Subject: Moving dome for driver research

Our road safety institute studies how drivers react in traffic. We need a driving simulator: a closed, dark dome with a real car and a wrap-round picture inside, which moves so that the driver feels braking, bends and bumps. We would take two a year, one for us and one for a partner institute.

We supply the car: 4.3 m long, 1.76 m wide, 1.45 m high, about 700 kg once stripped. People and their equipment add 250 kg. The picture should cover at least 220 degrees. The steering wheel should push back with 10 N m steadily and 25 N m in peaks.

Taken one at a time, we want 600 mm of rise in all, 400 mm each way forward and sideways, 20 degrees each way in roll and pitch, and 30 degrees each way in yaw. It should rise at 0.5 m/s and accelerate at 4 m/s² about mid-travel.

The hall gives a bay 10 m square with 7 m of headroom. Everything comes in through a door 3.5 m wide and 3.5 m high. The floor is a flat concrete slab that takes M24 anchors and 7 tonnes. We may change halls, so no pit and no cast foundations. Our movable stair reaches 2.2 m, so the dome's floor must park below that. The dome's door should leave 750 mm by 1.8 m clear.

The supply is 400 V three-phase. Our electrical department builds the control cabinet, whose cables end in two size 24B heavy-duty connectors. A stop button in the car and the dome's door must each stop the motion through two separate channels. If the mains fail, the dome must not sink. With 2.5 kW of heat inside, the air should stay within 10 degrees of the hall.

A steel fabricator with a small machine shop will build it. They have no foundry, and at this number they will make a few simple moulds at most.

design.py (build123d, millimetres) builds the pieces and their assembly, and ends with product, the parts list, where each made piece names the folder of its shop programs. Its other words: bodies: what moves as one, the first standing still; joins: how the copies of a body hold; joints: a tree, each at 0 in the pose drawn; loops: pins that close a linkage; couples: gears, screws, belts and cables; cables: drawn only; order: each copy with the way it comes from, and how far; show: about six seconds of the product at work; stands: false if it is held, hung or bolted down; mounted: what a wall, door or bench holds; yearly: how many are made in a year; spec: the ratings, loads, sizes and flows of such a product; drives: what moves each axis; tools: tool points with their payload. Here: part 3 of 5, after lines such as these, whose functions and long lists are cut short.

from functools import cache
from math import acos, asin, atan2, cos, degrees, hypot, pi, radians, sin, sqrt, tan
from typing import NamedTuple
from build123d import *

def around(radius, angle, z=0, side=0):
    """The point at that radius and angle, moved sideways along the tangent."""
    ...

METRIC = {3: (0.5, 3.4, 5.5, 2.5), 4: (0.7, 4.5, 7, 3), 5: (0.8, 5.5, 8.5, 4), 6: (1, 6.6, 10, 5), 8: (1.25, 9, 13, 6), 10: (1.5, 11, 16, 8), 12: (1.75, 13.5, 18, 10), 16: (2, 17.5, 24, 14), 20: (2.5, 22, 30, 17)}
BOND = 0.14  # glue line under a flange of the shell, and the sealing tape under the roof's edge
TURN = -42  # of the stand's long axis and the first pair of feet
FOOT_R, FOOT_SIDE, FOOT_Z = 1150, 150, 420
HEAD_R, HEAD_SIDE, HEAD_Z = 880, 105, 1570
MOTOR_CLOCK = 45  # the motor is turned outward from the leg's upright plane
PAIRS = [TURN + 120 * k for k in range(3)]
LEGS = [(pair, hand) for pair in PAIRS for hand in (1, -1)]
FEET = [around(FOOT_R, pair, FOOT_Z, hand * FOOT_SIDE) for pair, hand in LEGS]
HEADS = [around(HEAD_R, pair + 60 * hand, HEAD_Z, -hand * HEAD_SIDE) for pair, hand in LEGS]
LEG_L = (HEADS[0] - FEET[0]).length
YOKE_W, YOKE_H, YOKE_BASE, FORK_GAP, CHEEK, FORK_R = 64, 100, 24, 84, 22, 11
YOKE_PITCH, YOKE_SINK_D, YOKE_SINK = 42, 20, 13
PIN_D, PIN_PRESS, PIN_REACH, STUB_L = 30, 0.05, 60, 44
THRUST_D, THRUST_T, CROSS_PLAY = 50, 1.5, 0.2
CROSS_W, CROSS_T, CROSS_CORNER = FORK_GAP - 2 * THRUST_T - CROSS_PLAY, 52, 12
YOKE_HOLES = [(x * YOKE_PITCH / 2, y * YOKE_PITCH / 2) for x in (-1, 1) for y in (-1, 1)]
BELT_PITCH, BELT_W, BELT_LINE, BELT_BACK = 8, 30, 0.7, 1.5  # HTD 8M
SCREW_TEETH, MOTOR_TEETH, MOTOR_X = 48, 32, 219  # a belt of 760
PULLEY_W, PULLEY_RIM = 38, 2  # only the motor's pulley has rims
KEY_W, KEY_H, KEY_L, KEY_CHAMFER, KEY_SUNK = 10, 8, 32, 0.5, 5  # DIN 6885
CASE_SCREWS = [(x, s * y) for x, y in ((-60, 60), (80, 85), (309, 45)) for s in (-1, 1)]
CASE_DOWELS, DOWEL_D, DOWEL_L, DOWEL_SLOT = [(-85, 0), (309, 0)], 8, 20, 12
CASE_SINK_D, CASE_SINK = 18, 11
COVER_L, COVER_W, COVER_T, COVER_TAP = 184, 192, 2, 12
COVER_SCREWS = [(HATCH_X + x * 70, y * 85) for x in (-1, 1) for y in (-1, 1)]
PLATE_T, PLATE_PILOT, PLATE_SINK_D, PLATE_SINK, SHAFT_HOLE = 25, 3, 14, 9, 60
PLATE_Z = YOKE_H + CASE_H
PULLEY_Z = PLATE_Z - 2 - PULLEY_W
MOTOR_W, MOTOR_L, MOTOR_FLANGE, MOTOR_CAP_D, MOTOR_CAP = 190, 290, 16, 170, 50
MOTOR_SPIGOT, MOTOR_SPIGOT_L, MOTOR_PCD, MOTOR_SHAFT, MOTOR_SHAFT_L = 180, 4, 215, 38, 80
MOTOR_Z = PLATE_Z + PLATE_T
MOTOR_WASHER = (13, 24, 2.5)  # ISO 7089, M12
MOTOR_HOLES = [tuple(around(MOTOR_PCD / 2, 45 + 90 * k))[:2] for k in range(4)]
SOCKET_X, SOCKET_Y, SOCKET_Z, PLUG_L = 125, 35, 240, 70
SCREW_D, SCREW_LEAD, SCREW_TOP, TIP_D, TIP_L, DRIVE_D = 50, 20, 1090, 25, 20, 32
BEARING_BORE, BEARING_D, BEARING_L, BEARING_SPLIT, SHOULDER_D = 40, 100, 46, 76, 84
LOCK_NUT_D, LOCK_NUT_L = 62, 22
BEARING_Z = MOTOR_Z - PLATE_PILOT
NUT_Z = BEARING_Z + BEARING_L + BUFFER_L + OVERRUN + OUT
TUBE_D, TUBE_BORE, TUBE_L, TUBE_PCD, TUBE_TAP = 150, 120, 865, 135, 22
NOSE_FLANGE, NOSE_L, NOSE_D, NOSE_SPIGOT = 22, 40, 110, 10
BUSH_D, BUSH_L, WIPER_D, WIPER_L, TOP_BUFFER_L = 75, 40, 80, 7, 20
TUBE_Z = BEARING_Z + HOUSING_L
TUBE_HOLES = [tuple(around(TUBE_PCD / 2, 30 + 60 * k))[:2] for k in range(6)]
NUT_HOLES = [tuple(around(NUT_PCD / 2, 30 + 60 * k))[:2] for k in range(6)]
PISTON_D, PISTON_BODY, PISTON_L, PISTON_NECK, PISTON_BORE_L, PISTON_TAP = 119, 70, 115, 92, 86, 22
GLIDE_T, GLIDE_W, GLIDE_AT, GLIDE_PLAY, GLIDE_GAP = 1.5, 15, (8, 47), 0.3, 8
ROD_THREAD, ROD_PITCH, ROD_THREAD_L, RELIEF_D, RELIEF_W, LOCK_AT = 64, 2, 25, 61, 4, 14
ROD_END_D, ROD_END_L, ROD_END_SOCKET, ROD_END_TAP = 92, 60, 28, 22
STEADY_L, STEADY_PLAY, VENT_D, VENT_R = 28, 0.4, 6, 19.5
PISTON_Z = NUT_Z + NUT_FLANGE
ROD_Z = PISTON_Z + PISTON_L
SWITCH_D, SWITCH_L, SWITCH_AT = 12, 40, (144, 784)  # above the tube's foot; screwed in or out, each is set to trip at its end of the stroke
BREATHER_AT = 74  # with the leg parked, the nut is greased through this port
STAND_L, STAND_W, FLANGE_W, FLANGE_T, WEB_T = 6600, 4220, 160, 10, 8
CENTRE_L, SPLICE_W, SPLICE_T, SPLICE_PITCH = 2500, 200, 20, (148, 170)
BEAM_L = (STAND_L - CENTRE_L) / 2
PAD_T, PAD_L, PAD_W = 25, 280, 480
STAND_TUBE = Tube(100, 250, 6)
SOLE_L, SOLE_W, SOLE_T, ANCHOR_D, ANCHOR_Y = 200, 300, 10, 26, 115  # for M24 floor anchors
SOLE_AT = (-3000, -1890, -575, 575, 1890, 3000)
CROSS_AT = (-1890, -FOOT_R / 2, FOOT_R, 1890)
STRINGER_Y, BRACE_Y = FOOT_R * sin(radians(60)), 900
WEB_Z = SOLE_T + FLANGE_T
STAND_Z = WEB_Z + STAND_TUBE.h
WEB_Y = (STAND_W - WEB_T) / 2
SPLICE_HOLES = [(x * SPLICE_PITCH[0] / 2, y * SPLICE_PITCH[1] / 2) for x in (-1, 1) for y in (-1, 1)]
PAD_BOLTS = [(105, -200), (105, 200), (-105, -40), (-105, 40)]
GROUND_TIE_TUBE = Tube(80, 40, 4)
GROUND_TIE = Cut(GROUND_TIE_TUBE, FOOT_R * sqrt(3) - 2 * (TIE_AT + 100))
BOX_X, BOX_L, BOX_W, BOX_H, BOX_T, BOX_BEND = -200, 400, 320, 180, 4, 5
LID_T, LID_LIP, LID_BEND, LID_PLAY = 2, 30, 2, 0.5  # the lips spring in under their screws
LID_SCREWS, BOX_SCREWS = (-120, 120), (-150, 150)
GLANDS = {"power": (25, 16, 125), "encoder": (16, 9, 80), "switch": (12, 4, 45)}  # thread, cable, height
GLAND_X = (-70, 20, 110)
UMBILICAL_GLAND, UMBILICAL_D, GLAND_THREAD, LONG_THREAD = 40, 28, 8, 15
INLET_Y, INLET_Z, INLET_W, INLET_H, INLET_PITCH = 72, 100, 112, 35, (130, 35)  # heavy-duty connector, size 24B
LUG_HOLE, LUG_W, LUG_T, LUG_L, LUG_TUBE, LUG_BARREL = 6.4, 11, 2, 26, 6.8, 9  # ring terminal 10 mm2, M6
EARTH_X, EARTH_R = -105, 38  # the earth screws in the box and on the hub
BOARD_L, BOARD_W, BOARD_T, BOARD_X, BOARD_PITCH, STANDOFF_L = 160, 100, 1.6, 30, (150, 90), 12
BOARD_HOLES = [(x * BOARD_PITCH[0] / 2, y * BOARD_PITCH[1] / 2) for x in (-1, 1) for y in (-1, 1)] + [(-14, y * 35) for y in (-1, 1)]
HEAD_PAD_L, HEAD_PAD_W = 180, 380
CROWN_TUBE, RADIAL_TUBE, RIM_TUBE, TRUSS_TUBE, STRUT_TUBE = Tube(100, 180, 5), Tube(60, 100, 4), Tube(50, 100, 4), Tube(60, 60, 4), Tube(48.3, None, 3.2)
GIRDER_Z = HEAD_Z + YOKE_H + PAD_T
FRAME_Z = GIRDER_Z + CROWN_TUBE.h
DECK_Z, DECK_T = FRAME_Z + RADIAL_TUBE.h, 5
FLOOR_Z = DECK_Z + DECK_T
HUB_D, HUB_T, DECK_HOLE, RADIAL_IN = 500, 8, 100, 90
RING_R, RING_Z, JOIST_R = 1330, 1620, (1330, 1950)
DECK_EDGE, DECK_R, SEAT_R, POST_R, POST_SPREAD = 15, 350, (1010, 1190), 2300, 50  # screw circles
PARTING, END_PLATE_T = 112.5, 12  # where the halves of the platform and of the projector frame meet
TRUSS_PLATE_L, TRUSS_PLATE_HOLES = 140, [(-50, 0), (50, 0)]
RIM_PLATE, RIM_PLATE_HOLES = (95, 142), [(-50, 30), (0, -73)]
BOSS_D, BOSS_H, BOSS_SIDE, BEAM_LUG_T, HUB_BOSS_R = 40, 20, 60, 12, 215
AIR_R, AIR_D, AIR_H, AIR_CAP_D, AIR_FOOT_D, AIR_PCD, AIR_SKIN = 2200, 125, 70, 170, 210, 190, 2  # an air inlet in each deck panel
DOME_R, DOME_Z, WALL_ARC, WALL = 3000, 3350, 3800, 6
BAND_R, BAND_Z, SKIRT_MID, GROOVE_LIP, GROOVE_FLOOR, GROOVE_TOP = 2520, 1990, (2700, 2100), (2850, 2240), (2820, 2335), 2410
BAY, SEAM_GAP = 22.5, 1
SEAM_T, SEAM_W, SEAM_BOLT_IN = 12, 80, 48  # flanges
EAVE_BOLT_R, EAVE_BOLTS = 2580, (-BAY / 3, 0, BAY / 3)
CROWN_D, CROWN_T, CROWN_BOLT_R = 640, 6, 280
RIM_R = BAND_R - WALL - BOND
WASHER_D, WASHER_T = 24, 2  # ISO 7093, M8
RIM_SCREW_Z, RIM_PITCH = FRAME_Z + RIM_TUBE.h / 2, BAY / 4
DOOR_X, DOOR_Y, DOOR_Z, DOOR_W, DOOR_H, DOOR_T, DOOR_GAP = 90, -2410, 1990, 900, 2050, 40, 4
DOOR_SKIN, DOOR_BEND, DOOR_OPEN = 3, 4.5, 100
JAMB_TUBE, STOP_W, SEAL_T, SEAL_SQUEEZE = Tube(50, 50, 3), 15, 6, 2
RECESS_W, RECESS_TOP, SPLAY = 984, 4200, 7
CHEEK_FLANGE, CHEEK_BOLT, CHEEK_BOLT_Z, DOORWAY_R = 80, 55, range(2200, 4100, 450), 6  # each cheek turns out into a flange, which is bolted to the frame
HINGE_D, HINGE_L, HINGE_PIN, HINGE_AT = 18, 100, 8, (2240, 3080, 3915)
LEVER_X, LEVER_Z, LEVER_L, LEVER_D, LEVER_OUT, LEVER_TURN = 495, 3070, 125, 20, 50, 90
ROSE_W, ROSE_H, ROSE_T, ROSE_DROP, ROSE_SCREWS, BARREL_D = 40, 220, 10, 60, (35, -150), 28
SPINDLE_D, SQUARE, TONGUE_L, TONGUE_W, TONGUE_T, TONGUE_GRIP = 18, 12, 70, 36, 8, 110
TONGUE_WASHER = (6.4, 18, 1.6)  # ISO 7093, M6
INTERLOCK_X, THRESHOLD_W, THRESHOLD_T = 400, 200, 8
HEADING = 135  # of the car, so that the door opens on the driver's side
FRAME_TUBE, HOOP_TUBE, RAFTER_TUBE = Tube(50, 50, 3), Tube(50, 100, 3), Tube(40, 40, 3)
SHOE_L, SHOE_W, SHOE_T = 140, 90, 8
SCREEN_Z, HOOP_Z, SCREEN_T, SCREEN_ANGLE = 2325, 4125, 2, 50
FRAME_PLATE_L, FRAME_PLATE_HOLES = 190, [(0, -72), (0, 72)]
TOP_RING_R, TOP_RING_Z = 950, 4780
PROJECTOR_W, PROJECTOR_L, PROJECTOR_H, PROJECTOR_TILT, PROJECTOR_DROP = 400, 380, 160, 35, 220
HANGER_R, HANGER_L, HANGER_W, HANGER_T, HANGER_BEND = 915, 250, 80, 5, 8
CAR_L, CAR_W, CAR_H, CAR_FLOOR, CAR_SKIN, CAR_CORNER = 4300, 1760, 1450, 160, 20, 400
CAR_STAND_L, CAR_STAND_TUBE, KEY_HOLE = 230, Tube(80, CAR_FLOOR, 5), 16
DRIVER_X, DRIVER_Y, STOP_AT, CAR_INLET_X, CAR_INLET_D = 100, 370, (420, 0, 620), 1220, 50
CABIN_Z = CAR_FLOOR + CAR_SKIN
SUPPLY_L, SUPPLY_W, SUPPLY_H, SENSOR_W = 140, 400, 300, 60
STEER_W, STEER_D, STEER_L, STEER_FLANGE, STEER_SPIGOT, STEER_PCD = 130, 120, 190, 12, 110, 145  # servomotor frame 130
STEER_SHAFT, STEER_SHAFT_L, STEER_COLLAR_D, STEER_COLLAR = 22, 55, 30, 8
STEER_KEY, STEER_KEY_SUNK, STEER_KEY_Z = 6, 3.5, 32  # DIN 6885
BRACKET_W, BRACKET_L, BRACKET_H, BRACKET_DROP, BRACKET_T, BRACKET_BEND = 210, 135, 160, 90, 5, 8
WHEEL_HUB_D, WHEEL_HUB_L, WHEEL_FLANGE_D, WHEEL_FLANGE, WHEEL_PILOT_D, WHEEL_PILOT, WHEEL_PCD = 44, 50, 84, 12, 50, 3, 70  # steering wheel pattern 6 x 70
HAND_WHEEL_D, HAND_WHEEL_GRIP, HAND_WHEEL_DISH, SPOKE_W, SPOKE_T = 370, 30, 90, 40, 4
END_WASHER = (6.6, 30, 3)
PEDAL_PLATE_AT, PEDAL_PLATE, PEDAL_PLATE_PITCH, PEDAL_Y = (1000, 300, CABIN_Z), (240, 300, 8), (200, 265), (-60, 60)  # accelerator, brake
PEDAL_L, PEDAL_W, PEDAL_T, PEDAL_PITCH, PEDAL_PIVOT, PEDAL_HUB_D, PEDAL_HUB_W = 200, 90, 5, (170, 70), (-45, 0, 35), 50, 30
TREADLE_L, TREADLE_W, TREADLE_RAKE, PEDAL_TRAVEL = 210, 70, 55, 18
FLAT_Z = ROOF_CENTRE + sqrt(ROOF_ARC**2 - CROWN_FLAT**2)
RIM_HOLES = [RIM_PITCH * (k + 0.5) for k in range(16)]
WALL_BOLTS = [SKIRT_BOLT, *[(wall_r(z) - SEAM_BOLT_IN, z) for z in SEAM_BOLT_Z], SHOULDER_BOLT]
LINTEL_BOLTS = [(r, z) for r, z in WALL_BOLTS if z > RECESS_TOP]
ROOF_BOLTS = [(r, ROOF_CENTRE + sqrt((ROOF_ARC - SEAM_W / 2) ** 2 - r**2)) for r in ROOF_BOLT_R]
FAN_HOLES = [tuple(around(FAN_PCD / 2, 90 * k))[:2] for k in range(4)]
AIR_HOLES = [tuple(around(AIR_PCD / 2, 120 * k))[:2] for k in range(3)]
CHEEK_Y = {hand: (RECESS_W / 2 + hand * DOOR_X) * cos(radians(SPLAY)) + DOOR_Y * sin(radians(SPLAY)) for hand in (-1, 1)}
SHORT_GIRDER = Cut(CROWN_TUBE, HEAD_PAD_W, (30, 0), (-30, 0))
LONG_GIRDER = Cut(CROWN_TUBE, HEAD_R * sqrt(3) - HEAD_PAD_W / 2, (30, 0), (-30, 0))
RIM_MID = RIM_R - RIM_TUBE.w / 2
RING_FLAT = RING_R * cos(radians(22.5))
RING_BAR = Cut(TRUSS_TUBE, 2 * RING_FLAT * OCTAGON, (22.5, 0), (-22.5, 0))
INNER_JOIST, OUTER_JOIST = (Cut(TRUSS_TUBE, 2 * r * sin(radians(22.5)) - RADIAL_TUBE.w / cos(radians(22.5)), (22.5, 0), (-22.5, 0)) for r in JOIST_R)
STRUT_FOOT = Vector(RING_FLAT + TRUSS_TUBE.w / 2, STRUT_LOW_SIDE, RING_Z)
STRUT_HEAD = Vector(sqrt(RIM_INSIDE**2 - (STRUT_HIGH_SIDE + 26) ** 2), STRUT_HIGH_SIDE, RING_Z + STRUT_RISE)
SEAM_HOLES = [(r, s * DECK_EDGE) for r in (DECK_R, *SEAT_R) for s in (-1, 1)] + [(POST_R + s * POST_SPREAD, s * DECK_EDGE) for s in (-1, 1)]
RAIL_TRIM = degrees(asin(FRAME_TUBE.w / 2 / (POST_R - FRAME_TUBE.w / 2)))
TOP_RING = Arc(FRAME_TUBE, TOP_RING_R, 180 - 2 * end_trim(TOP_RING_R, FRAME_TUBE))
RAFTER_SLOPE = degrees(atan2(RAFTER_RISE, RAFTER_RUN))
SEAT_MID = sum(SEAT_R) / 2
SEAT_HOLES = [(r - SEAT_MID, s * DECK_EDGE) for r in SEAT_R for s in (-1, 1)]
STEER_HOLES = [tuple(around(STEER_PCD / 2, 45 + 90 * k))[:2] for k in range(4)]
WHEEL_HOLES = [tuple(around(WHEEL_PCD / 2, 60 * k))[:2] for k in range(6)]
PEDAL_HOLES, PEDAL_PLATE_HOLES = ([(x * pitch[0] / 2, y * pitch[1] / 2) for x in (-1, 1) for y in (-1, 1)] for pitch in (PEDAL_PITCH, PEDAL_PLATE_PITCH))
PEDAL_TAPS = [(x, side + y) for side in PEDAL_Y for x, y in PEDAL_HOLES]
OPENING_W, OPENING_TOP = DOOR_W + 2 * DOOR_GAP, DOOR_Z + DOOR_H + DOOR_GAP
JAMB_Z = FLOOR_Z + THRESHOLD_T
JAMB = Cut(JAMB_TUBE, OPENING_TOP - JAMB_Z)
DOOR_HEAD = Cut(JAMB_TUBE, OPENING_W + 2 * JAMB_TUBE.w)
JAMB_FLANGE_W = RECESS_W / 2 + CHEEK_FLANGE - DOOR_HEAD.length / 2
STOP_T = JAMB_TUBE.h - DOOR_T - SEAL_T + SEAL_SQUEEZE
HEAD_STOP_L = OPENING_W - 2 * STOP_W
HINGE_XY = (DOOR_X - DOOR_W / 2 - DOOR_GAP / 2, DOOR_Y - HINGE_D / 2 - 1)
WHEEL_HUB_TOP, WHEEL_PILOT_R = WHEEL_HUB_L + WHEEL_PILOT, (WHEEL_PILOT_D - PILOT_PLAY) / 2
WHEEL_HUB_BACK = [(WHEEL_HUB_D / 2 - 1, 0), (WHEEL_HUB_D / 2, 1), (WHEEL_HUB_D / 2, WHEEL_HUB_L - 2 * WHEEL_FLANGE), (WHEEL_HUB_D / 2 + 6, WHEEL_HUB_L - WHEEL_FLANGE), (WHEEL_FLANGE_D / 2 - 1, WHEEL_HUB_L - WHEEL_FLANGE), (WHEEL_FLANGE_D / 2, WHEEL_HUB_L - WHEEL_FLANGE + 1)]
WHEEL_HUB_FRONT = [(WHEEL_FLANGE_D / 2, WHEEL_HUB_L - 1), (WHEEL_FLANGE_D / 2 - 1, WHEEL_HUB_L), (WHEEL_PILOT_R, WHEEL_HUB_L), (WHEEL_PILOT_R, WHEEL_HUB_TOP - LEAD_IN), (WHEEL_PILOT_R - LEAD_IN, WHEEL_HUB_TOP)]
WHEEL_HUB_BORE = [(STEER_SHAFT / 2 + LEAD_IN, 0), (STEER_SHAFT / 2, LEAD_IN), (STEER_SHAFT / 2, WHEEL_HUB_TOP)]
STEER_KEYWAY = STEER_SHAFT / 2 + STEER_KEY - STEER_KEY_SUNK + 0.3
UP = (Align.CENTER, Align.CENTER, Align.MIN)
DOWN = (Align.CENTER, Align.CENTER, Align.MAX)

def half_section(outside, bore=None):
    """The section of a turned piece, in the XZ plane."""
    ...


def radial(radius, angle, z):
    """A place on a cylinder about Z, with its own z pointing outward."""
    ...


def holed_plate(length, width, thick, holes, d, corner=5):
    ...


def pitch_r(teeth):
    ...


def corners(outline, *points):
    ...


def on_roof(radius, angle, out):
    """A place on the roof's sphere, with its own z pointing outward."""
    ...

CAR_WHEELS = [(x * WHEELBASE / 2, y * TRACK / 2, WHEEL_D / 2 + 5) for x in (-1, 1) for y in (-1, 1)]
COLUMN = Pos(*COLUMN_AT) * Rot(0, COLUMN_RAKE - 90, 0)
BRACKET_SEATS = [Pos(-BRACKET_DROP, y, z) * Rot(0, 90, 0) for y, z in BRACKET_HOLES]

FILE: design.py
def make_steering_bracket():
    """Takes the column's place on the cross beam."""
    with BuildPart() as bracket:
        with BuildSketch(Plane.XZ) as section:
            with Locations((-BRACKET_DROP, BRACKET_T)):
                Rectangle(BRACKET_H, BRACKET_T, align=(Align.MIN, Align.MAX))
                Rectangle(BRACKET_T, BRACKET_L, align=(Align.MIN, Align.MAX))
            fillet(corners(section, (BRACKET_T - BRACKET_DROP, 0)), BRACKET_BEND)
            fillet(corners(section, (-BRACKET_DROP, BRACKET_T)), BRACKET_BEND + BRACKET_T)
        extrude(amount=BRACKET_W / 2, both=True)
        Hole(STEER_SPIGOT / 2 + 0.25)
        with Locations(*STEER_HOLES, *BRACKET_SEATS):
            Hole(METRIC[8][1] / 2, 2 * BRACKET_T)
    return bracket.part


def make_steering_motor():
    with BuildPart() as motor:
        with Locations((0, 0, -STEER_FLANGE)):
            add(holed_plate(STEER_W, STEER_W, STEER_FLANGE, STEER_HOLES, METRIC[8][1], 10))
        Cylinder(STEER_D / 2, STEER_L, align=DOWN)
        fillet(motor.edges().sort_by(Axis.Z)[0], 8)
        Cylinder(STEER_SPIGOT / 2, BRACKET_T, align=UP)
        Hole(STEER_COLLAR_D / 2 + 0.03, STEER_L - 40)
    return motor.part


def make_steering_key():
    with BuildPart() as key:
        with BuildSketch():
            SlotOverall(KEY_L, STEER_KEY)
        extrude(amount=STEER_KEY)
    return key.part


STEER_KEY_SEAT = radial(STEER_SHAFT / 2 - STEER_KEY_SUNK, 0, STEER_KEY_Z)


def make_steering_motor_rotor():
    with BuildPart() as rotor:
        Cylinder(STEER_SHAFT / 2 - 0.01, STEER_SHAFT_L, align=UP)
        chamfer(rotor.edges().sort_by(Axis.Z)[-1], 1)
        with Locations((0, 0, STEER_COLLAR)):
            Cylinder(STEER_COLLAR_D / 2, STEER_COLLAR + STEER_L - 40.1, align=DOWN)
        with Locations(STEER_KEY_SEAT):
            add(make_steering_key(), mode=Mode.SUBTRACT)
        with Locations((0, 0, STEER_SHAFT_L)):
            Hole(3, 16)  # M6
    return rotor.part


def make_steering_hub():
    with BuildPart() as hub:
        revolve(half_section(WHEEL_HUB_BACK + WHEEL_HUB_FRONT, WHEEL_HUB_BORE), Axis.Z)
        Box(STEER_KEYWAY, STEER_KEY, WHEEL_HUB_TOP, align=(Align.MIN, Align.CENTER, Align.MIN), mode=Mode.SUBTRACT)
        with Locations(*WHEEL_HOLES):
            Hole(2.5)  # M5
    return hub.part


def make_steering_wheel():
    rim, boss = (HAND_WHEEL_D - HAND_WHEEL_GRIP) / 2, WHEEL_FLANGE_D / 2 + 3
    with BuildPart() as wheel:
        revolve(half_section([(boss, 0), (rim, HAND_WHEEL_DISH), (rim, HAND_WHEEL_DISH + SPOKE_T), (boss, SPOKE_T)], [(WHEEL_PILOT_D / 2, 0), (WHEEL_PILOT_D / 2, SPOKE_T)]), Axis.Z)
        with BuildSketch():
            Circle(boss + 10)
            with PolarLocations(rim, 3, 90, 270):
                Rectangle(2 * rim, SPOKE_W)
        extrude(amount=2 * HAND_WHEEL_DISH, mode=Mode.INTERSECT)
        with Locations((0, 0, HAND_WHEEL_DISH)):
            Torus(rim, HAND_WHEEL_GRIP / 2)
        with Locations(*WHEEL_HOLES):
            Hole(METRIC[5][1] / 2)
    return wheel.part


def make_pedal_plate():
    with BuildPart() as plate:
        add(holed_plate(*PEDAL_PLATE, PEDAL_PLATE_HOLES, METRIC[8][1], 15))
        with Locations(*PEDAL_TAPS):
            Hole(3)  # M6
    return plate.part


PEDAL_AXLE = Pos(*PEDAL_PIVOT) * Rot(-90, 0, 0)


def pedal_lug(angle, play=0):
    """The stop lug on a pedal's axle, or the track in which it runs."""
    with BuildPart() as lug:
        revolve(half_section([(18 + play, -5 - play), (18 + play, 5 + play)]), Axis.Z, angle)
    return lug.part


def make_pedal_base():
    """x points forward. The return springs and the sensor lie inside its housing."""
    with BuildPart() as base:
        add(holed_plate(PEDAL_L, PEDAL_W, PEDAL_T, PEDAL_HOLES, METRIC[6][1]))
        with Locations(PEDAL_PIVOT):
            Box(PEDAL_HUB_D, PEDAL_HUB_W, PEDAL_PIVOT[2], align=DOWN)
        with Locations(PEDAL_AXLE):
            Cylinder(PEDAL_HUB_D / 2, PEDAL_HUB_W)
            Hole(6.03, PEDAL_HUB_W)
            add(pedal_lug(30 + PEDAL_TRAVEL, 0.2), mode=Mode.SUBTRACT)
    return base.part


def make_pedal_treadle():
    arm, back = 8, PEDAL_HUB_D / 2 + 3
    with BuildPart() as treadle:
        with Locations(PEDAL_AXLE):
            Cylinder(6, PEDAL_HUB_W + 2 * arm)
            add(pedal_lug(30))
        with Locations(Pos(*PEDAL_PIVOT) * Rot(0, -TREADLE_RAKE, 0)):
            with Locations(*[(-12, side * (PEDAL_HUB_W + arm + 0.2) / 2, -12) for side in (-1, 1)]):
                Box(TREADLE_L / 2, arm, back + 12, align=(Align.MIN, Align.CENTER, Align.MIN))
            with Locations((0, 0, back)):
                Box(TREADLE_L, TREADLE_W, arm, align=(Align.MIN, Align.CENTER, Align.MIN))
    return treadle.part


def make_stop_button():
    with BuildPart() as button:
        revolve(half_section([(11, -40), (11, 0), (15, 0), (15, 12), (10, 12), (10, 20), (20, 20), (20, 28), (14, 34)]), Axis.Z)
    return button.part


def deck_unit(length, width, height):
    """A case on a foot that takes four of the deck's screws."""
    with BuildPart() as unit:
        with BuildSketch():
            RectangleRounded(CAR_STAND_L, CAR_STAND_TUBE.w, 10)
            with Locations(*SEAT_HOLES):
                Circle(METRIC[8][1] / 2, mode=Mode.SUBTRACT)
        extrude(amount=CAR_STAND_TUBE.wall)
        with BuildSketch():
            RectangleRounded(length, width, 8)
        extrude(amount=height)
    return unit.part


def make_distribution_box():
    return deck_unit(SUPPLY_L, SUPPLY_W, SUPPLY_H)


def make_accelerometer():
    return deck_unit(SENSOR_W, SENSOR_W, 40)


# ---------------------------------------------------------------- places


def spin(angle):
    return Rot(0, 0, angle)


def along(start, end, up=(0, 0, 1)):
    """Lays a sawn length from start toward end."""
    way = (Vector(end) - Vector(start)).normalized()
    return Plane(start, x_dir=way, z_dir=Vector(up) - way * way.dot(Vector(up))).location


def chord(flat, angle, z, cut):
    """Lays a mitred length square to the radius at that angle."""
    return spin(angle) * along((flat, -cut.length / 2, z), (flat, 0, z))


def facing(point, way):
    return Plane(point, z_dir=way).location


FLIP = Rot(180, 0, 0)
STAND = spin(TURN)
WAYS = [(head - foot).normalized() for foot, head in zip(FEET, HEADS)]
LEVEL_PINS = [Vector(way.Y, -way.X, 0).normalized() for way in WAYS]
LEG_PINS = [pin.cross(way) for pin, way in zip(LEVEL_PINS, WAYS)]
LOWER = [Plane(foot, x_dir=pin, z_dir=way).location for foot, pin, way in zip(FEET, LEG_PINS, WAYS)]
UPPER = [at * Pos(0, 0, LEG_L) for at in LOWER]
LEG = [at * spin(hand * MOTOR_CLOCK) for at, (_, hand) in zip(LOWER, LEGS)]
STAND_YOKES = [Plane(foot, x_dir=pin.cross(Vector(0, 0, 1)), z_dir=(0, 0, 1)).location for foot, pin in zip(FEET, LEVEL_PINS)]
PLATFORM_YOKES = [Pos(head - foot) * at * Rot(0, 180, 0) for at, foot, head in zip(STAND_YOKES, FEET, HEADS)]
TUBE_YOKES = [at * spin(90) * FLIP for at in LOWER]
ROD_YOKES = [at * spin(90) for at in UPPER]
YOKES = [at for leg in zip(STAND_YOKES, TUBE_YOKES, ROD_YOKES, PLATFORM_YOKES) for at in leg]
CROSSES = [at for leg in zip(LOWER, UPPER) for at in leg]
TRUNNIONS = (90, 270, 0, 180)  # the first two belong to the level pin
PADS = [spin(pair) * Pos(FOOT_R, 0, 0) for pair in PAIRS]
HEAD_PADS = [spin(pair + 60) * Pos(HEAD_R, 0, 0) for pair in PAIRS]
FOOT_TAPS = [tuple((PADS[0].inverse() * STAND_YOKES[leg] * Pos(*p)).position)[:2] for leg in (0, 1) for p in YOKE_HOLES]
HEAD_TAPS = [tuple((HEAD_PADS[0].inverse() * PLATFORM_YOKES[leg] * Pos(*p)).position)[:2] for leg in (0, 3) for p in YOKE_HOLES]
SWITCH_NUT = (TUBE_D - TUBE_BORE) / 2 - 1
MOTOR = Pos(MOTOR_X, 0, MOTOR_Z)
NOSE_Z = TUBE_Z + TUBE_L

BOX = STAND * Pos(BOX_X, 0, STAND_Z)
BOX_TAPS = [(BOX_X + x - CROSS_AT[1] - STAND_TUBE.w / 2, 0, STAND_TUBE.h / 2) for x in (*BOX_SCREWS, EARTH_X)]
LID_W, LID_SCREW_Z = BOX_W + 2 * (LID_T + LID_PLAY), 18
LID_Z = BOX_H + LID_T + LID_BEND
GLAND_SEATS = [(GLAND_X[k], side) for k, side in ((2, 1), (2, -1), (0, 1), (1, 1), (1, -1), (0, -1))]  # leg by leg
GLANDS_AT = {kind: [facing((x, side * BOX_W / 2, z), (0, side, 0)) for x, side in GLAND_SEATS] for kind, (_, _, z) in GLANDS.items()}
INLETS = [Plane((-BOX_L / 2, side * INLET_Y, INLET_Z), x_dir=(0, 1, 0), z_dir=(-1, 0, 0)).location for side in (-1, 1)]
INLET_SCREWS = [at * Pos(x * INLET_PITCH[0] / 2, y * INLET_PITCH[1] / 2) for at in INLETS for x in (-1, 1) for y in (-1, 1)]
LID_TAPS = [facing((x, side * BOX_W / 2, LID_Z - LID_SCREW_Z), (0, side, 0)) for side in (-1, 1) for x in LID_SCREWS]
BOX_WALL_TAPS = [(at, GLANDS[kind][0]) for kind in GLANDS for at in GLANDS_AT[kind]] + [(at, 4) for at in INLET_SCREWS + LID_TAPS]

FRONT = -90  # the door's side
SPOKES = [PARTING + 22.5 + 45 * k for k in range(8)]  # four to each half
WHOLE_BAYS = [a + 22.5 for k, a in enumerate(SPOKES) if k % 4 < 3]
QUARTERS = [(middle, hand) for middle in (PARTING + 90, PARTING + 270) for hand in (-1, 1)]  # from the middle of a half to its ends
GIRDER_FLATS = [(flat, pair + turn) for flat, turn in ((HEAD_R, 60), (HEAD_R / 2 + HEAD_PAD_W * sqrt(3) / 4, 0)) for pair in PAIRS]  # short, then long
LUG_LINES = [(a, hand * BOSS_SIDE) for a in SPOKES for hand in (-1, 1)]
POST_ANGLES = [a for a in SPOKES if a != FRONT % 360]
RAIL_POSTS = (0, 1, 4, 5)  # a screen rail runs from each of these to the next
SEAMS = [FRONT + BAY * k for k in range(16)]
SEGMENTS = [(a + BAY * (k % 2), (-1) ** k) for k, a in enumerate(SEAMS)]  # its long rib, and the hand on which it lies; the first and last hold the door
SPLICES = [  # where, and the way to the end section
    *[(end * CENTRE_L / 2, side * STAND_W / 2, end) for side in (-1, 1) for end in (-1, 1)],
    *[(CROSS_AT[k] + end * (STAND_TUBE.w / 2 + PAD_T), side * STRINGER_Y, end) for k, end, sides in ((1, -1, (-1, 1)), (2, 1, (-1, 0, 1))) for side in sides],
]
STANDING = Rot(90, 0, 0)  # sets a piece that is drawn as (x, z) upright
PROJECTOR_ANGLES = [HEADING + SCREEN_ANGLE * k for k in range(-2, 3)]
HANGER_Z = TOP_RING_Z - FRAME_TUBE.h / 2
PROJECTORS = [spin(a) * Pos(HANGER_R, 0, HANGER_Z - PROJECTOR_DROP) * Rot(0, PROJECTOR_TILT, 0) for a in PROJECTOR_ANGLES]
CAR = Pos(0, 0, FLOOR_Z) * spin(HEADING)
CAR_SEATS, SUPPLY_ANGLE = [HEADING + 45 + 90 * k for k in range(4)], HEADING - 90
LEVER = Pos(LEVER_X, DOOR_Y, LEVER_Z) * STANDING
LEAF = Pos(DOOR_X, DOOR_Y, DOOR_Z + DOOR_H / 2) * Rot(-90, 0, 0)
LEAF_LEVER = (LEVER_X - DOOR_X, DOOR_Z + DOOR_H / 2 - LEVER_Z)
JAMB_Y = DOOR_Y + JAMB_TUBE.h / 2
INTERLOCK_AT = INTERLOCK_X - DOOR_X + DOOR_HEAD.length / 2
TONGUE_Z = -JAMB_TUBE.h - 0.2 - TONGUE_T
BEAM_Z = WEB_Z + STAND_TUBE.h / 2
STOP_Y = DOOR_Y + JAMB_TUBE.h - STOP_T / 2
BOX_EARTH, HUB_EARTH = BOX * Pos(EARTH_X, 0, BOX_T) * spin(90), Pos(-EARTH_R, 0, FRAME_Z) * spin(90)
BRACE_X = CROSS_AT[-1] + STAND_TUBE.w / 2


def stringer(k, y, spliced=False):
    return STAND * Pos(CROSS_AT[k] + STAND_TUBE.w / 2 + spliced * (PAD_T + SPLICE_T), y, BEAM_Z)


def brace(end, side):
    ends = [(end * BRACE_X, side * BRACE_Y, BEAM_Z), (end * (BRACE_X + WEB_Y - BRACE_Y), side * WEB_Y, BEAM_Z)]
    return STAND * along(*ends, up=(0, 0, end * side))


def strut(angle, hand):
    foot, head = (Vector(p.X, hand * p.Y, p.Z) for p in (STRUT_FOOT, STRUT_HEAD))
    return spin(angle) * along(foot, head, up=(1, 0, 0))


def seam_screws(angles, holes, lift):
    return [spin(a) * Pos(r, side, FLOOR_Z + lift) for a in angles for r, side in holes]


def quarters(z, start=0):
    """The four quarters of a ring, that far from the middle of their half; y points toward the parting."""
    return [spin(middle + hand * start) * Pos(0, 0, z) * (FLIP if hand < 0 else Pos()) for middle, hand in QUARTERS]


def end_plates(radius, z):
    """The four plates that meet in pairs at the parting."""
    return [spin(middle + 90 * hand) * Pos(radius, END_PLATE_T * (hand < 0), z) * STANDING for middle, hand in QUARTERS]


def end_bolts(plates, holes):
    return [at * Pos(x, y, END_PLATE_T) for at in plates[1::2] for x, y in holes]


def over_girder(angle, side):
    """How far out a line beside a radial beam crosses the crown's centre line, and over which girder."""
    return min(((flat - side * sin(radians(a - angle))) / cos(radians(a - angle)), k) for k, (flat, a) in enumerate(GIRDER_FLATS) if cos(radians(a - angle)) > 0)


def seam_flange(angle, hand):
    return spin(angle) * Pos(0, SEAM_T * (hand > 0), 0) * STANDING


def seam_bolts(angles, holes):
    return [seam_flange(a, -1) * Pos(r, z, SEAM_T) for a in angles for r, z in holes]


SPLICE_FACES = [STAND * Plane((x, y, BEAM_Z), x_dir=(0, 1, 0), z_dir=(end, 0, 0)).location for x, y, end in SPLICES]
TRUSS_RINGS = {
    "Inner joist": (JOIST_R[0] * cos(radians(22.5)), DECK_Z - TRUSS_TUBE.h / 2, INNER_JOIST),
    "Outer joist": (JOIST_R[1] * cos(radians(22.5)), DECK_Z - TRUSS_TUBE.h / 2, OUTER_JOIST),
    "Ring bar": (RING_FLAT, RING_Z, RING_BAR),
}
TRUSS_PLATES = [at for flat, z, _ in TRUSS_RINGS.values() for at in end_plates(flat, z)]
RIM_PLATES = end_plates(RIM_MID, RIM_SCREW_Z)
FRAME_PLATES = end_plates(POST_R, HOOP_Z) + end_plates(TOP_RING_R, TOP_RING_Z) + end_plates(POST_R, SCREEN_Z)[::3]
BOSSES = [spin(a) * Pos(HUB_BOSS_R if on_hub else over_girder(a, side)[0], side, FRAME_Z) * spin(90 if side > 0 else -90) for on_hub in (False, True) for a, side in LUG_LINES]
DECK_PANELS = [spin(a + 22.5) * Pos(0, 0, DECK_Z) for a in SPOKES]
RIM_SEATS = [at * radial(BAND_R, a, 0) for at in quarters(RIM_SCREW_Z) for a in RIM_HOLES]
CROWN_TOP = FLAT_Z + BOND + WALL + CROWN_T
STEERING = CAR * COLUMN

WHEEL_SEAT, HUB_END = (STEERING * Pos(0, 0, STEER_COLLAR + z) for z in (WHEEL_HUB_L, WHEEL_HUB_TOP))
FOOTWELL = CAR * Pos(*PEDAL_PLATE_AT)
PEDALS = [FOOTWELL * Pos(0, y, PEDAL_PLATE[2]) for y in PEDAL_Y]

# Bolts with nuts: the thickness that they clamp, and where their heads lie
BOLTED = {
    "Parting": (2 * END_PLATE_T, end_bolts(TRUSS_PLATES, TRUSS_PLATE_HOLES) + end_bolts(RIM_PLATES, RIM_PLATE_HOLES)),
    "Frame": (2 * END_PLATE_T, end_bolts(FRAME_PLATES, FRAME_PLATE_HOLES)),
    "Seam": (2 * SEAM_T, seam_bolts(SEAMS[1:], WALL_BOLTS)),
    "Lintel": (2 * SEAM_T, seam_bolts([FRONT], LINTEL_BOLTS)),
    "Roof": (2 * SEAM_T, seam_bolts(SEAMS, ROOF_BOLTS)),
    "Eave": (2 * WALL + BOND, [on_roof(EAVE_BOLT_R, a + BAY / 2 + off, WALL + BOND) for a in SEAMS for off in EAVE_BOLTS]),
    "Crown": (WALL + CROWN_T, [spin(a + BAY / 2) * Pos(CROWN_BOLT_R, 0, CROWN_TOP) for a in SEAMS]),
    "Cheek": (WALL + THRESHOLD_T, [facing((DOOR_X + hand * (RECESS_W / 2 + CHEEK_BOLT), DOOR_Y + THRESHOLD_T, z), (0, 1, 0)) for hand in (-1, 1) for z in CHEEK_BOLT_Z]),
    "Steering motor": (BRACKET_T + STEER_FLANGE, [STEERING * Pos(x, y, BRACKET_T) for x, y in STEER_HOLES]),
    "Pedal plate": (PEDAL_PLATE[2] + CAR_SKIN, [FOOTWELL * Pos(x, y, PEDAL_PLATE[2]) for x, y in PEDAL_PLATE_HOLES]),
}

# Each leg's own pieces: the body that carries them, and their places in the leg
LEG_PIECES = {
    "Belt casing": ("tube", [Pos(0, 0, YOKE_H)]),
    "Casing screw": ("tube", [Pos(x, y, YOKE_H + CASE_SINK) * FLIP for x, y in CASE_SCREWS]),
    "Belt cover": ("tube", [Pos(0, 0, YOKE_H - COVER_T)]),
    "Cover screw": ("tube", [Pos(x, y, YOKE_H - COVER_T) * FLIP for x, y in COVER_SCREWS]),
    "Dowel": ("tube", [Pos(x, y, PLATE_Z - DOWEL_L / 2) for x, y in CASE_DOWELS]),
    "Motor plate": ("tube", [Pos(0, 0, PLATE_Z)]),
    "Bearing housing": ("tube", [Pos(0, 0, BEARING_Z)]),
    "Thrust bearing outer ring": ("tube", [Pos(0, 0, BEARING_Z)]),
    "Tube screw": ("tube", [Pos(x, y, PLATE_Z + PLATE_SINK) * FLIP for x, y in TUBE_HOLES]),
    "Leg tube": ("tube", [Pos(0, 0, TUBE_Z)]),
    "Nose": ("tube", [Pos(0, 0, NOSE_Z)]),
    "Nose screw": ("tube", [Pos(x, y, NOSE_Z + NOSE_FLANGE) for x, y in TUBE_HOLES]),
    "Rod bush": ("tube", [Pos(0, 0, NOSE_Z - NOSE_SPIGOT + 1)]),
    "Rod wiper": ("tube", [Pos(0, 0, NOSE_Z + NOSE_L - WIPER_L)]),
    "Upper buffer": ("tube", [Pos(0, 0, NOSE_Z - NOSE_SPIGOT - TOP_BUFFER_L)]),
    "Limit switch": ("tube", [radial(TUBE_D / 2 - SWITCH_NUT, 180, TUBE_Z + z) for z in SWITCH_AT]),
    "Breather": ("tube", [radial(TUBE_D / 2, 180, TUBE_Z + BREATHER_AT)]),
    "Servomotor": ("tube", [MOTOR]),
    "Motor washer": ("tube", [MOTOR * Pos(x, y, MOTOR_FLANGE) for x, y in MOTOR_HOLES]),
    "Motor screw": ("tube", [MOTOR * Pos(x, y, MOTOR_FLANGE + MOTOR_WASHER[2]) for x, y in MOTOR_HOLES]),
    "Power plug": ("tube", [MOTOR * Pos(SOCKET_X, -SOCKET_Y, SOCKET_Z)]),
    "Encoder plug": ("tube", [MOTOR * Pos(SOCKET_X, SOCKET_Y, SOCKET_Z)]),
    "Toothed belt": ("tube", [Pos(0, 0, PULLEY_Z + (PULLEY_W - BELT_W) / 2)]),
    "Servomotor rotor": ("rotor", [MOTOR]),
    "Motor pulley": ("rotor", [Pos(MOTOR_X, 0, PULLEY_Z)]),
    "Motor key": ("rotor", [radial(MOTOR_X + MOTOR_SHAFT / 2 - KEY_SUNK, 0, PULLEY_Z + PULLEY_W / 2)]),
    "Motor pulley set screw": ("rotor", [Pos(MOTOR_X, 0, 0) * radial(MOTOR_SHAFT / 2 + KEY_H - KEY_SUNK + 12, 0, PULLEY_Z + PULLEY_W / 2)]),
    "Ball screw": ("screw", [Pos()]),
    "Thrust bearing inner ring": ("screw", [Pos(0, 0, BEARING_Z)]),
    "Lock nut": ("screw", [Pos(0, 0, BEARING_Z - LOCK_NUT_L)]),
    "Lower buffer": ("screw", [Pos(0, 0, BEARING_Z + BEARING_L)]),
    "Screw pulley": ("screw", [Pos(0, 0, PULLEY_Z)]),
    "Screw key": ("screw", [radial(DRIVE_D / 2 - KEY_SUNK, 0, PULLEY_Z + PULLEY_W / 2)]),
    "Screw pulley set screw": ("screw", [radial(DRIVE_D / 2 + KEY_H - KEY_SUNK + 12, 0, PULLEY_Z + PULLEY_W / 2)]),
    "Screw steady": ("screw", [Pos(0, 0, SCREW_TOP)]),
    "Steady screw, thread lock": ("screw", [Pos(0, 0, SCREW_TOP + STEADY_L)]),
    "Ball nut": ("rod", [Pos(0, 0, NUT_Z)]),
    "Nut screw": ("rod", [Pos(x, y, NUT_Z) * FLIP for x, y in NUT_HOLES]),
    "Piston": ("rod", [Pos(0, 0, PISTON_Z)]),
    "Glide ring": ("rod", [Pos(0, 0, PISTON_Z + z) * spin(90 + 180 * k) for k, z in enumerate(GLIDE_AT)]),
    "Piston magnet": ("rod", [Pos(0, 0, PISTON_Z + PISTON_BODY)]),
    "Piston set screw": ("rod", [radial(ROD_THREAD / 2 + 12, 0, ROD_Z - LOCK_AT)]),
    "Rod": ("rod", [Pos(0, 0, ROD_Z)]),
}
ROD_ENDS = [at * Pos(0, 0, -YOKE_H - ROD_END_L) for at in UPPER]

AT = {name: [leg * at for leg in LEG for at in places] for name, (_, places) in LEG_PIECES.items()} | {
    "Rod end": ROD_ENDS,
    "Rod end set screw": [at * radial(ROD_THREAD / 2 + 12, 0, LOCK_AT) for at in ROD_ENDS],
    "Yoke": YOKES,
    "Yoke screw": [at * Pos(x, y, YOKE_BASE - YOKE_H - YOKE_SINK) for at in YOKES for x, y in YOKE_HOLES],
    "Cross block": CROSSES,
    "Cross pin": [at * radial(-PIN_REACH, 90, 0) for at in CROSSES],
    "Stub pin": [at * radial(PIN_REACH - STUB_L, a, 0) for at in CROSSES for a in TRUNNIONS[2:]],
    "Thrust washer": [at * radial(CROSS_W / 2 + CROSS_PLAY / 4, a, 0) for at in CROSSES for a in TRUNNIONS],
    "Needle cup": [at * radial(FORK_GAP / 2 + 0.5, a, 0) for at in CROSSES for a in TRUNNIONS],
    # stand
    "Sole plate": [STAND * Pos(x, side * STAND_W / 2, 0) for side in (-1, 1) for x in SOLE_AT],
    "Pad sole": [STAND * Pos(around(FOOT_R, pair - TURN)) for pair in PAIRS],
    "Beam flange": [STAND * Pos(end * (CENTRE_L + BEAM_L) / 2, side * STAND_W / 2, z) for z in (SOLE_T, STAND_Z) for side in (-1, 1) for end in (-1, 1)],
    "Centre flange": [STAND * Pos(0, side * STAND_W / 2, z) for z in (SOLE_T, STAND_Z) for side in (-1, 1)],
    "Beam web": [STAND * Pos(end * (CENTRE_L + BEAM_L + SPLICE_T) / 2, (side * STAND_W + WEB_T) / 2, BEAM_Z) * STANDING for side in (-1, 1) for end in (-1, 1)],
    "Centre web": [STAND * Pos(0, (side * STAND_W + WEB_T) / 2, BEAM_Z) * STANDING for side in (-1, 1)],
    "Splice plate": SPLICE_FACES,
    "Splice pad": [at * Pos(0, 0, -PAD_T) for at in SPLICE_FACES],
    "Splice screw": [at * Pos(x, y, SPLICE_T) for at in SPLICE_FACES for x, y in SPLICE_HOLES],
    "Stiffener": [STAND * Pos(x, side * (STAND_W + WEB_T) / 2, BEAM_Z) * spin(90 * side) * STANDING * Pos(0, 0, -WEB_T / 2) for side in (-1, 1) for x in SOLE_AT],
    "Cross beam": [STAND * along((x, -WEB_Y, BEAM_Z), (x, 0, BEAM_Z)) for x in CROSS_AT],
    "Rear stringer": [stringer(0, side * STRINGER_Y) for side in (-1, 1)],
    "Middle stringer": [stringer(1, side * STRINGER_Y) for side in (-1, 1)],
    "Box stringer": [stringer(1, 0)],
    "Front stringer": [stringer(2, side * STRINGER_Y, spliced=True) for side in (-1, 0, 1)],
    "Brace": [brace(end, side) for side in (-1, 1) for end in (-1, 1)],
    "Stand pad": [at * Pos(0, 0, STAND_Z) for at in PADS],
    "Lower joint plate": [at * Pos(0, 0, STAND_Z + PAD_T) for at in PADS],
    "Ground tie": [chord(FOOT_R / 2, pair + 60, STAND_Z + 2 * PAD_T - GROUND_TIE_TUBE.h / 2, GROUND_TIE) for pair in PAIRS],
    "Pad bolt": [at * Pos(x, y, STAND_Z + 2 * PAD_T) for at in PADS for x, y in PAD_BOLTS],
    "Connector box": [BOX],
    "Box screw": [BOX * Pos(x, 0, BOX_T) for x in BOX_SCREWS],
    "Earth lug": [BOX_EARTH],
    "Earth screw": [BOX_EARTH * Pos(0, 0, LUG_T)],
    "Box lid": [BOX * Pos(0, 0, LID_Z) * FLIP],
    "Lid screw": [BOX * at * Pos(0, 0, LID_T + LID_PLAY) for at in LID_TAPS],
    "Power gland": [BOX * at for at in GLANDS_AT["power"]],
    "Encoder gland": [BOX * at for at in GLANDS_AT["encoder"]],
    "Switch gland": [BOX * at for at in GLANDS_AT["switch"]],
    "Umbilical gland": [BOX * Pos(0, 0, LID_Z)],
    "Gland nut": [BOX * Pos(0, 0, LID_Z - LID_T) * FLIP],
    "Cabinet connector": [BOX * at for at in INLETS],
    "Connector screw": [BOX * at * Pos(0, 0, 5) for at in INLET_SCREWS],
    "Standoff": [BOX * Pos(BOARD_X + x, y, BOX_T) for x, y in BOARD_HOLES],
    "Stop chain board": [BOX * Pos(BOARD_X, 0, BOX_T + STANDOFF_L)],
    "Board screw": [BOX * Pos(BOARD_X + x, y, BOX_T + STANDOFF_L + BOARD_T) for x, y in BOARD_HOLES],
    # platform
    "Upper joint plate": [at * Pos(0, 0, GIRDER_Z - PAD_T) for at in HEAD_PADS],
    "Short girder": [chord(flat, a, GIRDER_Z + CROWN_TUBE.h / 2, SHORT_GIRDER) for flat, a in GIRDER_FLATS[:3]],
    "Long girder": [chord(flat, a, GIRDER_Z + CROWN_TUBE.h / 2, LONG_GIRDER) for flat, a in GIRDER_FLATS[3:]],
    "Tapped boss": BOSSES,
    "Beam lug": [at * Pos(0, 0, BOSS_H) for at in BOSSES],
    "Lug screw": [at * Pos(0, 0, BOSS_H + BEAM_LUG_T) for at in BOSSES],
    "Hub plate": [Pos(0, 0, FRAME_Z - HUB_T)],
    "Radial beam": [spin(a) * Pos(RADIAL_IN, 0, RIM_SCREW_Z) for a in SPOKES],
    "Rim": quarters(RIM_SCREW_Z),
    **{name: [chord(flat, a, z, cut) for a in WHOLE_BAYS] for name, (flat, z, cut) in TRUSS_RINGS.items()},
    **{f"Half {name.lower()}": [at * chord(flat, 0, 0, cut) for at in quarters(z, 90)] for name, (flat, z, cut) in TRUSS_RINGS.items()},
    "Truss end plate": TRUSS_PLATES,
    "Rim end plate": RIM_PLATES,
    "Truss post": [spin(a) * along((RING_R, 0, RING_Z + TRUSS_TUBE.h / 2), (RING_R, 0, FRAME_Z), (1, 0, 0)) for a in SPOKES],
    "Strut": [strut(a + 22.5 * hand, -hand) for a in SPOKES for hand in (-1, 1)],
    "Beam rivet nut": seam_screws(SPOKES, SEAM_HOLES, -DECK_T),
    "Rim rivet nut": [at * Pos(0, 0, RIM_R - BAND_R) for at in RIM_SEATS],
    "Hub gland": [Pos(0, 0, FRAME_Z - HUB_T) * FLIP],
    "Hub gland nut": [Pos(0, 0, FRAME_Z)],
    "Hub earth lug": [HUB_EARTH],
    "Hub earth screw": [HUB_EARTH * Pos(0, 0, LUG_T)],
    "Deck panel": DECK_PANELS,
    "Air inlet": [at * Pos(AIR_R, 0, DECK_T) for at in DECK_PANELS],
    "Air inlet screw": [at * Pos(AIR_R + x, y, DECK_T + AIR_SKIN) for at in DECK_PANELS for x, y in AIR_HOLES],
    "Deck screw": seam_screws(SPOKES, SEAM_HOLES[:2], 0) + seam_screws((HEADING + 90, HEADING + 180), SEAM_HOLES[2:6], 0),
    "Foot screw": seam_screws((SUPPLY_ANGLE, HEADING, *CAR_SEATS), SEAM_HOLES[2:6], CAR_STAND_TUBE.wall) + seam_screws(POST_ANGLES, SEAM_HOLES[6:], SHOE_T) + seam_screws([FRONT], SEAM_HOLES[6:], THRESHOLD_T),
    # shell
    "Right wall panel": [spin(a) for a, hand in SEGMENTS[1:-1] if hand > 0],
    "Left wall panel": [spin(a) for a, hand in SEGMENTS[1:-1] if hand < 0],
    "Skirt panel": [spin(a) for a in SEAMS[1:-1]],
    **{f"{side} door {piece}": [spin(FRONT)] for side in ("Right", "Left") for piece in ("panel", "skirt")},
    "Long rib flange": [seam_flange(a, hand) for a, hand in SEGMENTS[1:-1]],
    "Short rib flange": [seam_flange(a + hand * BAY, -hand) for a, hand in SEGMENTS],
    "Lintel flange": [seam_flange(FRONT, hand) for hand in (1, -1)],
    "Roof sector": [spin(a + BAY / 2) for a in SEAMS],
    "Roof flange": [at for a in SEAMS for at in (seam_flange(a, 1), seam_flange(a + BAY, -1))],
    "Crown plate": [Pos(0, 0, CROWN_TOP - CROWN_T)],
    "Roof fan": [Pos(0, 0, CROWN_TOP)],
    "Fan screw": [Pos(x, y, CROWN_TOP + AIR_SKIN) for x, y in FAN_HOLES],
    "Shell washer": RIM_SEATS,
    "Rim screw": [at * Pos(0, 0, WASHER_T) for at in RIM_SEATS],
    # door
    "Right recess cheek": [spin(FRONT + SPLAY) * Pos(0, CHEEK_Y[1] + WALL, 0) * STANDING],
    "Left recess cheek": [spin(FRONT - SPLAY) * Pos(0, -CHEEK_Y[-1], 0) * STANDING],
    "Soffit": [Pos(0, 0, RECESS_TOP - WALL)],
    "Transom": [Pos(DOOR_X, DOOR_Y + WALL, OPENING_TOP + JAMB_TUBE.h) * STANDING],
    "Threshold": [Pos(0, 0, FLOOR_Z)],
    "Door jamb": [along((x, JAMB_Y, JAMB_Z), (x, JAMB_Y, OPENING_TOP), (0, 1, 0)) for x in (DOOR_X + s * (OPENING_W + JAMB_TUBE.w) / 2 for s in (-1, 1))],
    "Jamb flange": [Pos(DOOR_X + s * (DOOR_HEAD.length + JAMB_FLANGE_W) / 2, DOOR_Y + THRESHOLD_T * (s > 0), JAMB_Z + JAMB.length / 2) * spin(90 - 90 * s) * STANDING for s in (-1, 1)],
    "Door head": [Pos(DOOR_X - DOOR_HEAD.length / 2, JAMB_Y, OPENING_TOP + JAMB_TUBE.h / 2)],
    "Door stop": [along((x, STOP_Y, JAMB_Z), (x, STOP_Y, OPENING_TOP), (0, 1, 0)) for x in (DOOR_X + s * (OPENING_W - STOP_W) / 2 for s in (-1, 1))],
    "Head stop": [Pos(DOOR_X - HEAD_STOP_L / 2, STOP_Y, OPENING_TOP - STOP_W / 2) * STANDING],
    "Door seal": [Pos(DOOR_X, STOP_Y - STOP_T / 2, JAMB_Z) * STANDING],
    "Door switch": [Pos(INTERLOCK_X, JAMB_Y, OPENING_TOP)],
    "Door leaf": [LEAF],
    "Door magnet": [Pos(INTERLOCK_X, JAMB_Y, DOOR_Z + DOOR_H - DOOR_SKIN) * FLIP],
    "Door brush": [Pos(DOOR_X, DOOR_Y, DOOR_Z)],
    "Hinge": [Pos(*HINGE_XY, z) for z in HINGE_AT],
    "Lever": [LEVER],
    "Lever plate screw, thread lock": [LEVER * Pos(0, z, -DOOR_SKIN) * FLIP for z in ROSE_SCREWS],
    "Latch tongue": [LEVER * Pos(0, 0, TONGUE_Z)],
    "Tongue washer": [LEVER * Pos(0, 0, TONGUE_Z) * FLIP],
    "Tongue screw": [LEVER * Pos(0, 0, TONGUE_Z - TONGUE_WASHER[2]) * FLIP],
    # inside the dome
    "Post shoe": [spin(a) * Pos(POST_R, 0, FLOOR_Z) for a in POST_ANGLES],
    "Frame post": [spin(a) * along((POST_R, 0, FLOOR_Z + SHOE_T), (POST_R, 0, HOOP_Z), (1, 0, 0)) for a in POST_ANGLES],
    "Screen rail": [spin(POST_ANGLES[k] + RAIL_TRIM) * Pos(0, 0, SCREEN_Z) for k in RAIL_POSTS],
    "Half rail": quarters(SCREEN_Z, 90 - 22.5 + RAIL_TRIM)[::3],
    "End rail": [spin(POST_ANGLES[2] + RAIL_TRIM) * Pos(0, 0, SCREEN_Z)],
    "Hoop": quarters(HOOP_Z),
    "Rafter": [spin(a) * Pos(TOP_RING_R + FRAME_TUBE.w / 2, 0, TOP_RING_Z) * Rot(0, RAFTER_SLOPE, 0) for a in SPOKES],
    "Top ring": quarters(TOP_RING_Z, -TOP_RING.angle / 2)[1::2],
    "Frame end plate": FRAME_PLATES,
    "Projector hanger": [spin(a) * Pos(HANGER_R, 0, HANGER_Z) * FLIP for a in PROJECTOR_ANGLES],
    "Projector": PROJECTORS,
    "Projector screw": [at * radial(PROJECTOR_W / 2 + HANGER_T, a, 0) for at in PROJECTORS for a in (90, 270)],
    "Screen panel": [spin(a) * Pos(0, 0, (SCREEN_Z + HOOP_Z) / 2) for a in PROJECTOR_ANGLES],
    "Car stand": [spin(a) * Pos(SEAT_MID - CAR_STAND_L / 2, 0, FLOOR_Z + CAR_FLOOR / 2) for a in CAR_SEATS],
    "Car": [CAR],
    "Car wheel": [CAR * Pos(x, y, z) * Rot(90 if y < 0 else -90, 0, 0) for x, y, z in CAR_WHEELS],
    "Car seat": [CAR * Pos(DRIVER_X, side * DRIVER_Y, CABIN_Z) for side in (-1, 1)],
    "Car screw": [spin(a) * Pos(SEAT_MID, 0, FLOOR_Z + CAR_FLOOR + CAR_SKIN) for a in CAR_SEATS],
    "Car nut": [spin(a) * Pos(SEAT_MID, 0, FLOOR_Z + CAR_FLOOR - CAR_STAND_TUBE.wall) * FLIP for a in CAR_SEATS],
    "Stop button": [CAR * Pos(*STOP_AT)],
    "Steering": [STEERING],
    "Bracket screw": [STEERING * at * Pos(0, 0, BRACKET_T) for at in BRACKET_SEATS],
    "Steering key": [STEERING * STEER_KEY_SEAT],
    "Steering hub": [STEERING * Pos(0, 0, STEER_COLLAR)],
    "Shaft end washer": [HUB_END],
    "Shaft end screw, thread lock": [HUB_END * Pos(0, 0, END_WASHER[2])],
    "Steering wheel": [WHEEL_SEAT],
    "Steering wheel screw": [WHEEL_SEAT * Pos(x, y, SPOKE_T) for x, y in WHEEL_HOLES],
    "Pedal plate": [FOOTWELL],
    "Pedal": PEDALS,
    "Pedal screw": [at * Pos(x, y, PEDAL_T) for at in PEDALS for x, y in PEDAL_HOLES],
    "Distribution box": [spin(SUPPLY_ANGLE) * Pos(SEAT_MID, 0, FLOOR_Z)],
    "Accelerometer": [spin(HEADING) * Pos(SEAT_MID, 0, FLOOR_Z)],
}
for name, (grip, heads) in BOLTED.items():
    AT |= {f"{name} bolt": heads, f"{name} nut": [at * Pos(0, 0, -grip) * FLIP for at in heads]}
PLACED_ALIKE = {
    "Needle cup": ["Needle cage"], "Hinge": ["Hinge pin half", "Hinge socket half"], "Lever": ["Lever plate", "Door lever"], "Pedal": ["Pedal base", "Pedal treadle"],
    "Car": ["Car body", "Car windscreen", "Car dashboard"], "Steering": ["Steering bracket", "Steering motor", "Steering motor rotor"],
}
AT |= {name: AT[like] for like, names in PLACED_ALIKE.items() for name in names}


def copies(piece, name):
    return [at * piece for at in AT[name]]


# ---------------------------------------------------------------- pieces

STEEL, BEAM, ALLOY, SHEET, PLASTIC = "mild steel S235", "structural steel S355", "aluminium 6061-T6", "aluminium 5052-H32", "ABS V0"
BLUE, BLACK, GREY, WHITE, SILVER = "#1c4fb0 paint", "#17181a paint", "#c9ccce paint", "#f4f4f2 plastic", "aluminium"


def made(material, finish, *names):
    return {name: {"folder": name.lower().replace(" ", "_"), "material": material, "finish": finish} for name in names}


def bought(what, material, finish, **more):
    return {"bought": what, "material": material, "finish": finish, **more}


def thread(male, d, pitch, start, end):
    return {"male": male, "d": d, "pitch": pitch, "from": list(start), "to": list(end)}


def axial(male, d, pitch, z0, z1):
    return thread(male, d, pitch, (0, 0, z0), (0, 0, z1))


def gland(size, length=GLAND_THREAD):
    return bought(f"cable gland M{size} x 1.5, thread {length} long", "brass", "nickel", threads=[axial(True, size, 1.5, 0, -length)])


def both(names, piece):
    return {name: piece for name in names}


def pulley(teeth, bore, rims):
    tips, z = pitch_r(teeth) - BELT_LINE, PULLEY_W / 2
    return bought(f"timing pulley HTD 8M, {teeth} teeth, {BELT_W} mm belt, {rims}, bore {bore}, keyway", "steel", "blackened steel", threads=[thread(False, 8, 1.25, (tips, 0, z), (bore / 2, 0, z))])


SERVO = "synchronous servomotor 400 V 11 kW, 42 N m at standstill, 100 N m peak, 3000 rpm, with 24 V brake of 85 N m, thermistor and multiturn encoder"
SPINDLE = "ball screw and nut 50 x 20, 70 kN, ends machined"
THRUST_BEARING = "double-row angular contact thrust bearing ZKLN 40100, 40 x 100 x 46, sealed"
NEEDLES = "drawn-cup needle bearing 30 x 37 x 20 with closed end, caged, 40 kN static"
WELD_HINGE = "aluminium weld-on hinge 18 x 100 with stainless pin"
LATCH = "lever latch on long plate, quarter turn, with spring detent"
CABIN = "production passenger car, stripped of engine, running gear, steering column and pedals"
STEER_SERVO = "servomotor with built-in drive and encoder, frame 130, 230 V 1 kW, 10 N m, 25 N m peak, 1000 rpm"
PEDAL = "electronic floor pedal with twin return springs and Hall sensor, 24 V 20 mA"
# Every screw that the legs shake, and both threads of each rod, are set with medium thread lock; those through the shell have a nylon patch.
SCREWS = {
    "ISO4762 M3x6": ["Board screw"], "ISO4762 M4x8": ["Lid screw", "Air inlet screw"], "ISO4762 M4x10": ["Connector screw"],
    "ISO4762 M5x10": ["Fan screw"], "ISO4762 M5x12": ["Lever plate screw, thread lock"], "ISO4762 M5x16": ["Steering wheel screw"],
    "ISO4762 M6x12": ["Tongue screw", "Earth screw", "Hub earth screw"], "ISO4762 M6x20": ["Shaft end screw, thread lock"],
    "ISO4762 M8x20": ["Bracket screw"], "ISO4762 M8x40": ["Nose screw"], "ISO4762 M8x90": ["Tube screw"],
    "ISO4762 M10x20": ["Projector screw"], "ISO4762 M10x25": ["Steady screw, thread lock"], "ISO4762 M10x35": ["Nut screw"], "ISO4762 M10x100": ["Casing screw"],
    "ISO4762 M12x30": ["Yoke screw", "Lug screw"], "ISO4762 M12x40": ["Motor screw"], "ISO7089 M12": ["Motor washer"],
    "ISO4762 M12x45": ["Car screw", "Parting bolt", "Frame bolt"], "ISO7040 M12": ["Car nut", "Parting nut", "Frame nut"],
    "ISO4762 M16x40": ["Splice screw"], "ISO4762 M20x45": ["Pad bolt"],
    "ISO7380 M6x12": ["Box screw", "Cover screw", "Pedal screw"], "ISO7380 M8x20": ["Deck screw"], "ISO7380 M8x25": ["Rim screw"], "ISO7380 M8x30": ["Foot screw"],
    "ISO4026 M8x12": ["Motor pulley set screw", "Screw pulley set screw", "Piston set screw", "Rod end set screw"], "ISO2338 8x20": ["Dowel"],
}
FLANGE_BOLTS = {30: ("Eave", "Crown", "Cheek", "Steering motor"), 40: ("Seam", "Lintel", "Roof", "Pedal plate")}

PIECES = {
    **made(STEEL, BLUE, "Sole plate", "Pad sole", "Stiffener", "Stand pad", "Connector box", "Box lid"),
    **made(BEAM, BLUE, "Beam flange", "Beam web", "Centre flange", "Centre web", "Splice plate", "Splice pad"),
    **made(BEAM, BLUE, "Cross beam", "Rear stringer", "Middle stringer", "Box stringer", "Front stringer", "Brace"),
    **made(BEAM, BLACK, "Lower joint plate", "Ground tie", "Cross block", "Rod end", "Upper joint plate", "Short girder", "Long girder", "Hub plate", "Tapped boss", "Beam lug"),
    **made(BEAM, BLACK, "Radial beam", "Rim", "Inner joist", "Outer joist", "Truss post", "Ring bar", "Strut", "Car stand"),
    **made(BEAM, BLACK, "Half inner joist", "Half outer joist", "Half ring bar", "Truss end plate", "Rim end plate"),
    **made(STEEL, BLACK, "Steering bracket", "Pedal plate"),
    **made("alloy steel 42CrMo4", BLACK, "Yoke"),
    **made("bearing steel 100Cr6", "steel", "Cross pin", "Stub pin"),
    **made(ALLOY, GREY, "Belt casing", "Motor plate", "Leg tube", "Nose"),
    **made("steel C45", GREY, "Bearing housing"),
    **made("steel C45", "chrome", "Rod"),
    **made("aluminium 7075-T6", SILVER, "Piston", "Steering hub"),
    **made("phosphor bronze", "bronze", "Screw steady"),
    **made(SHEET, GREY, "Belt cover"),
    **made(SHEET, "#2a2b2d paint", "Deck panel"),
    **made(SHEET, BLACK, "Door leaf", "Projector hanger"),
    **made(ALLOY, BLACK, "Post shoe", "Frame post", "Screen rail", "Half rail", "End rail", "Hoop", "Rafter", "Top ring", "Frame end plate"),
    **made(ALLOY, "#f4f4f2 paint", "Threshold", "Door jamb", "Jamb flange", "Door head", "Door stop", "Head stop"),
    **made(SHEET, "#f4f4f2 paint", "Screen panel", "Crown plate"),
    **made("stainless steel 304", "stainless steel", "Latch tongue"),
    **made(PLASTIC, WHITE, "Right wall panel", "Left wall panel", "Right door panel", "Left door panel", "Skirt panel", "Right door skirt", "Left door skirt", "Roof sector"),
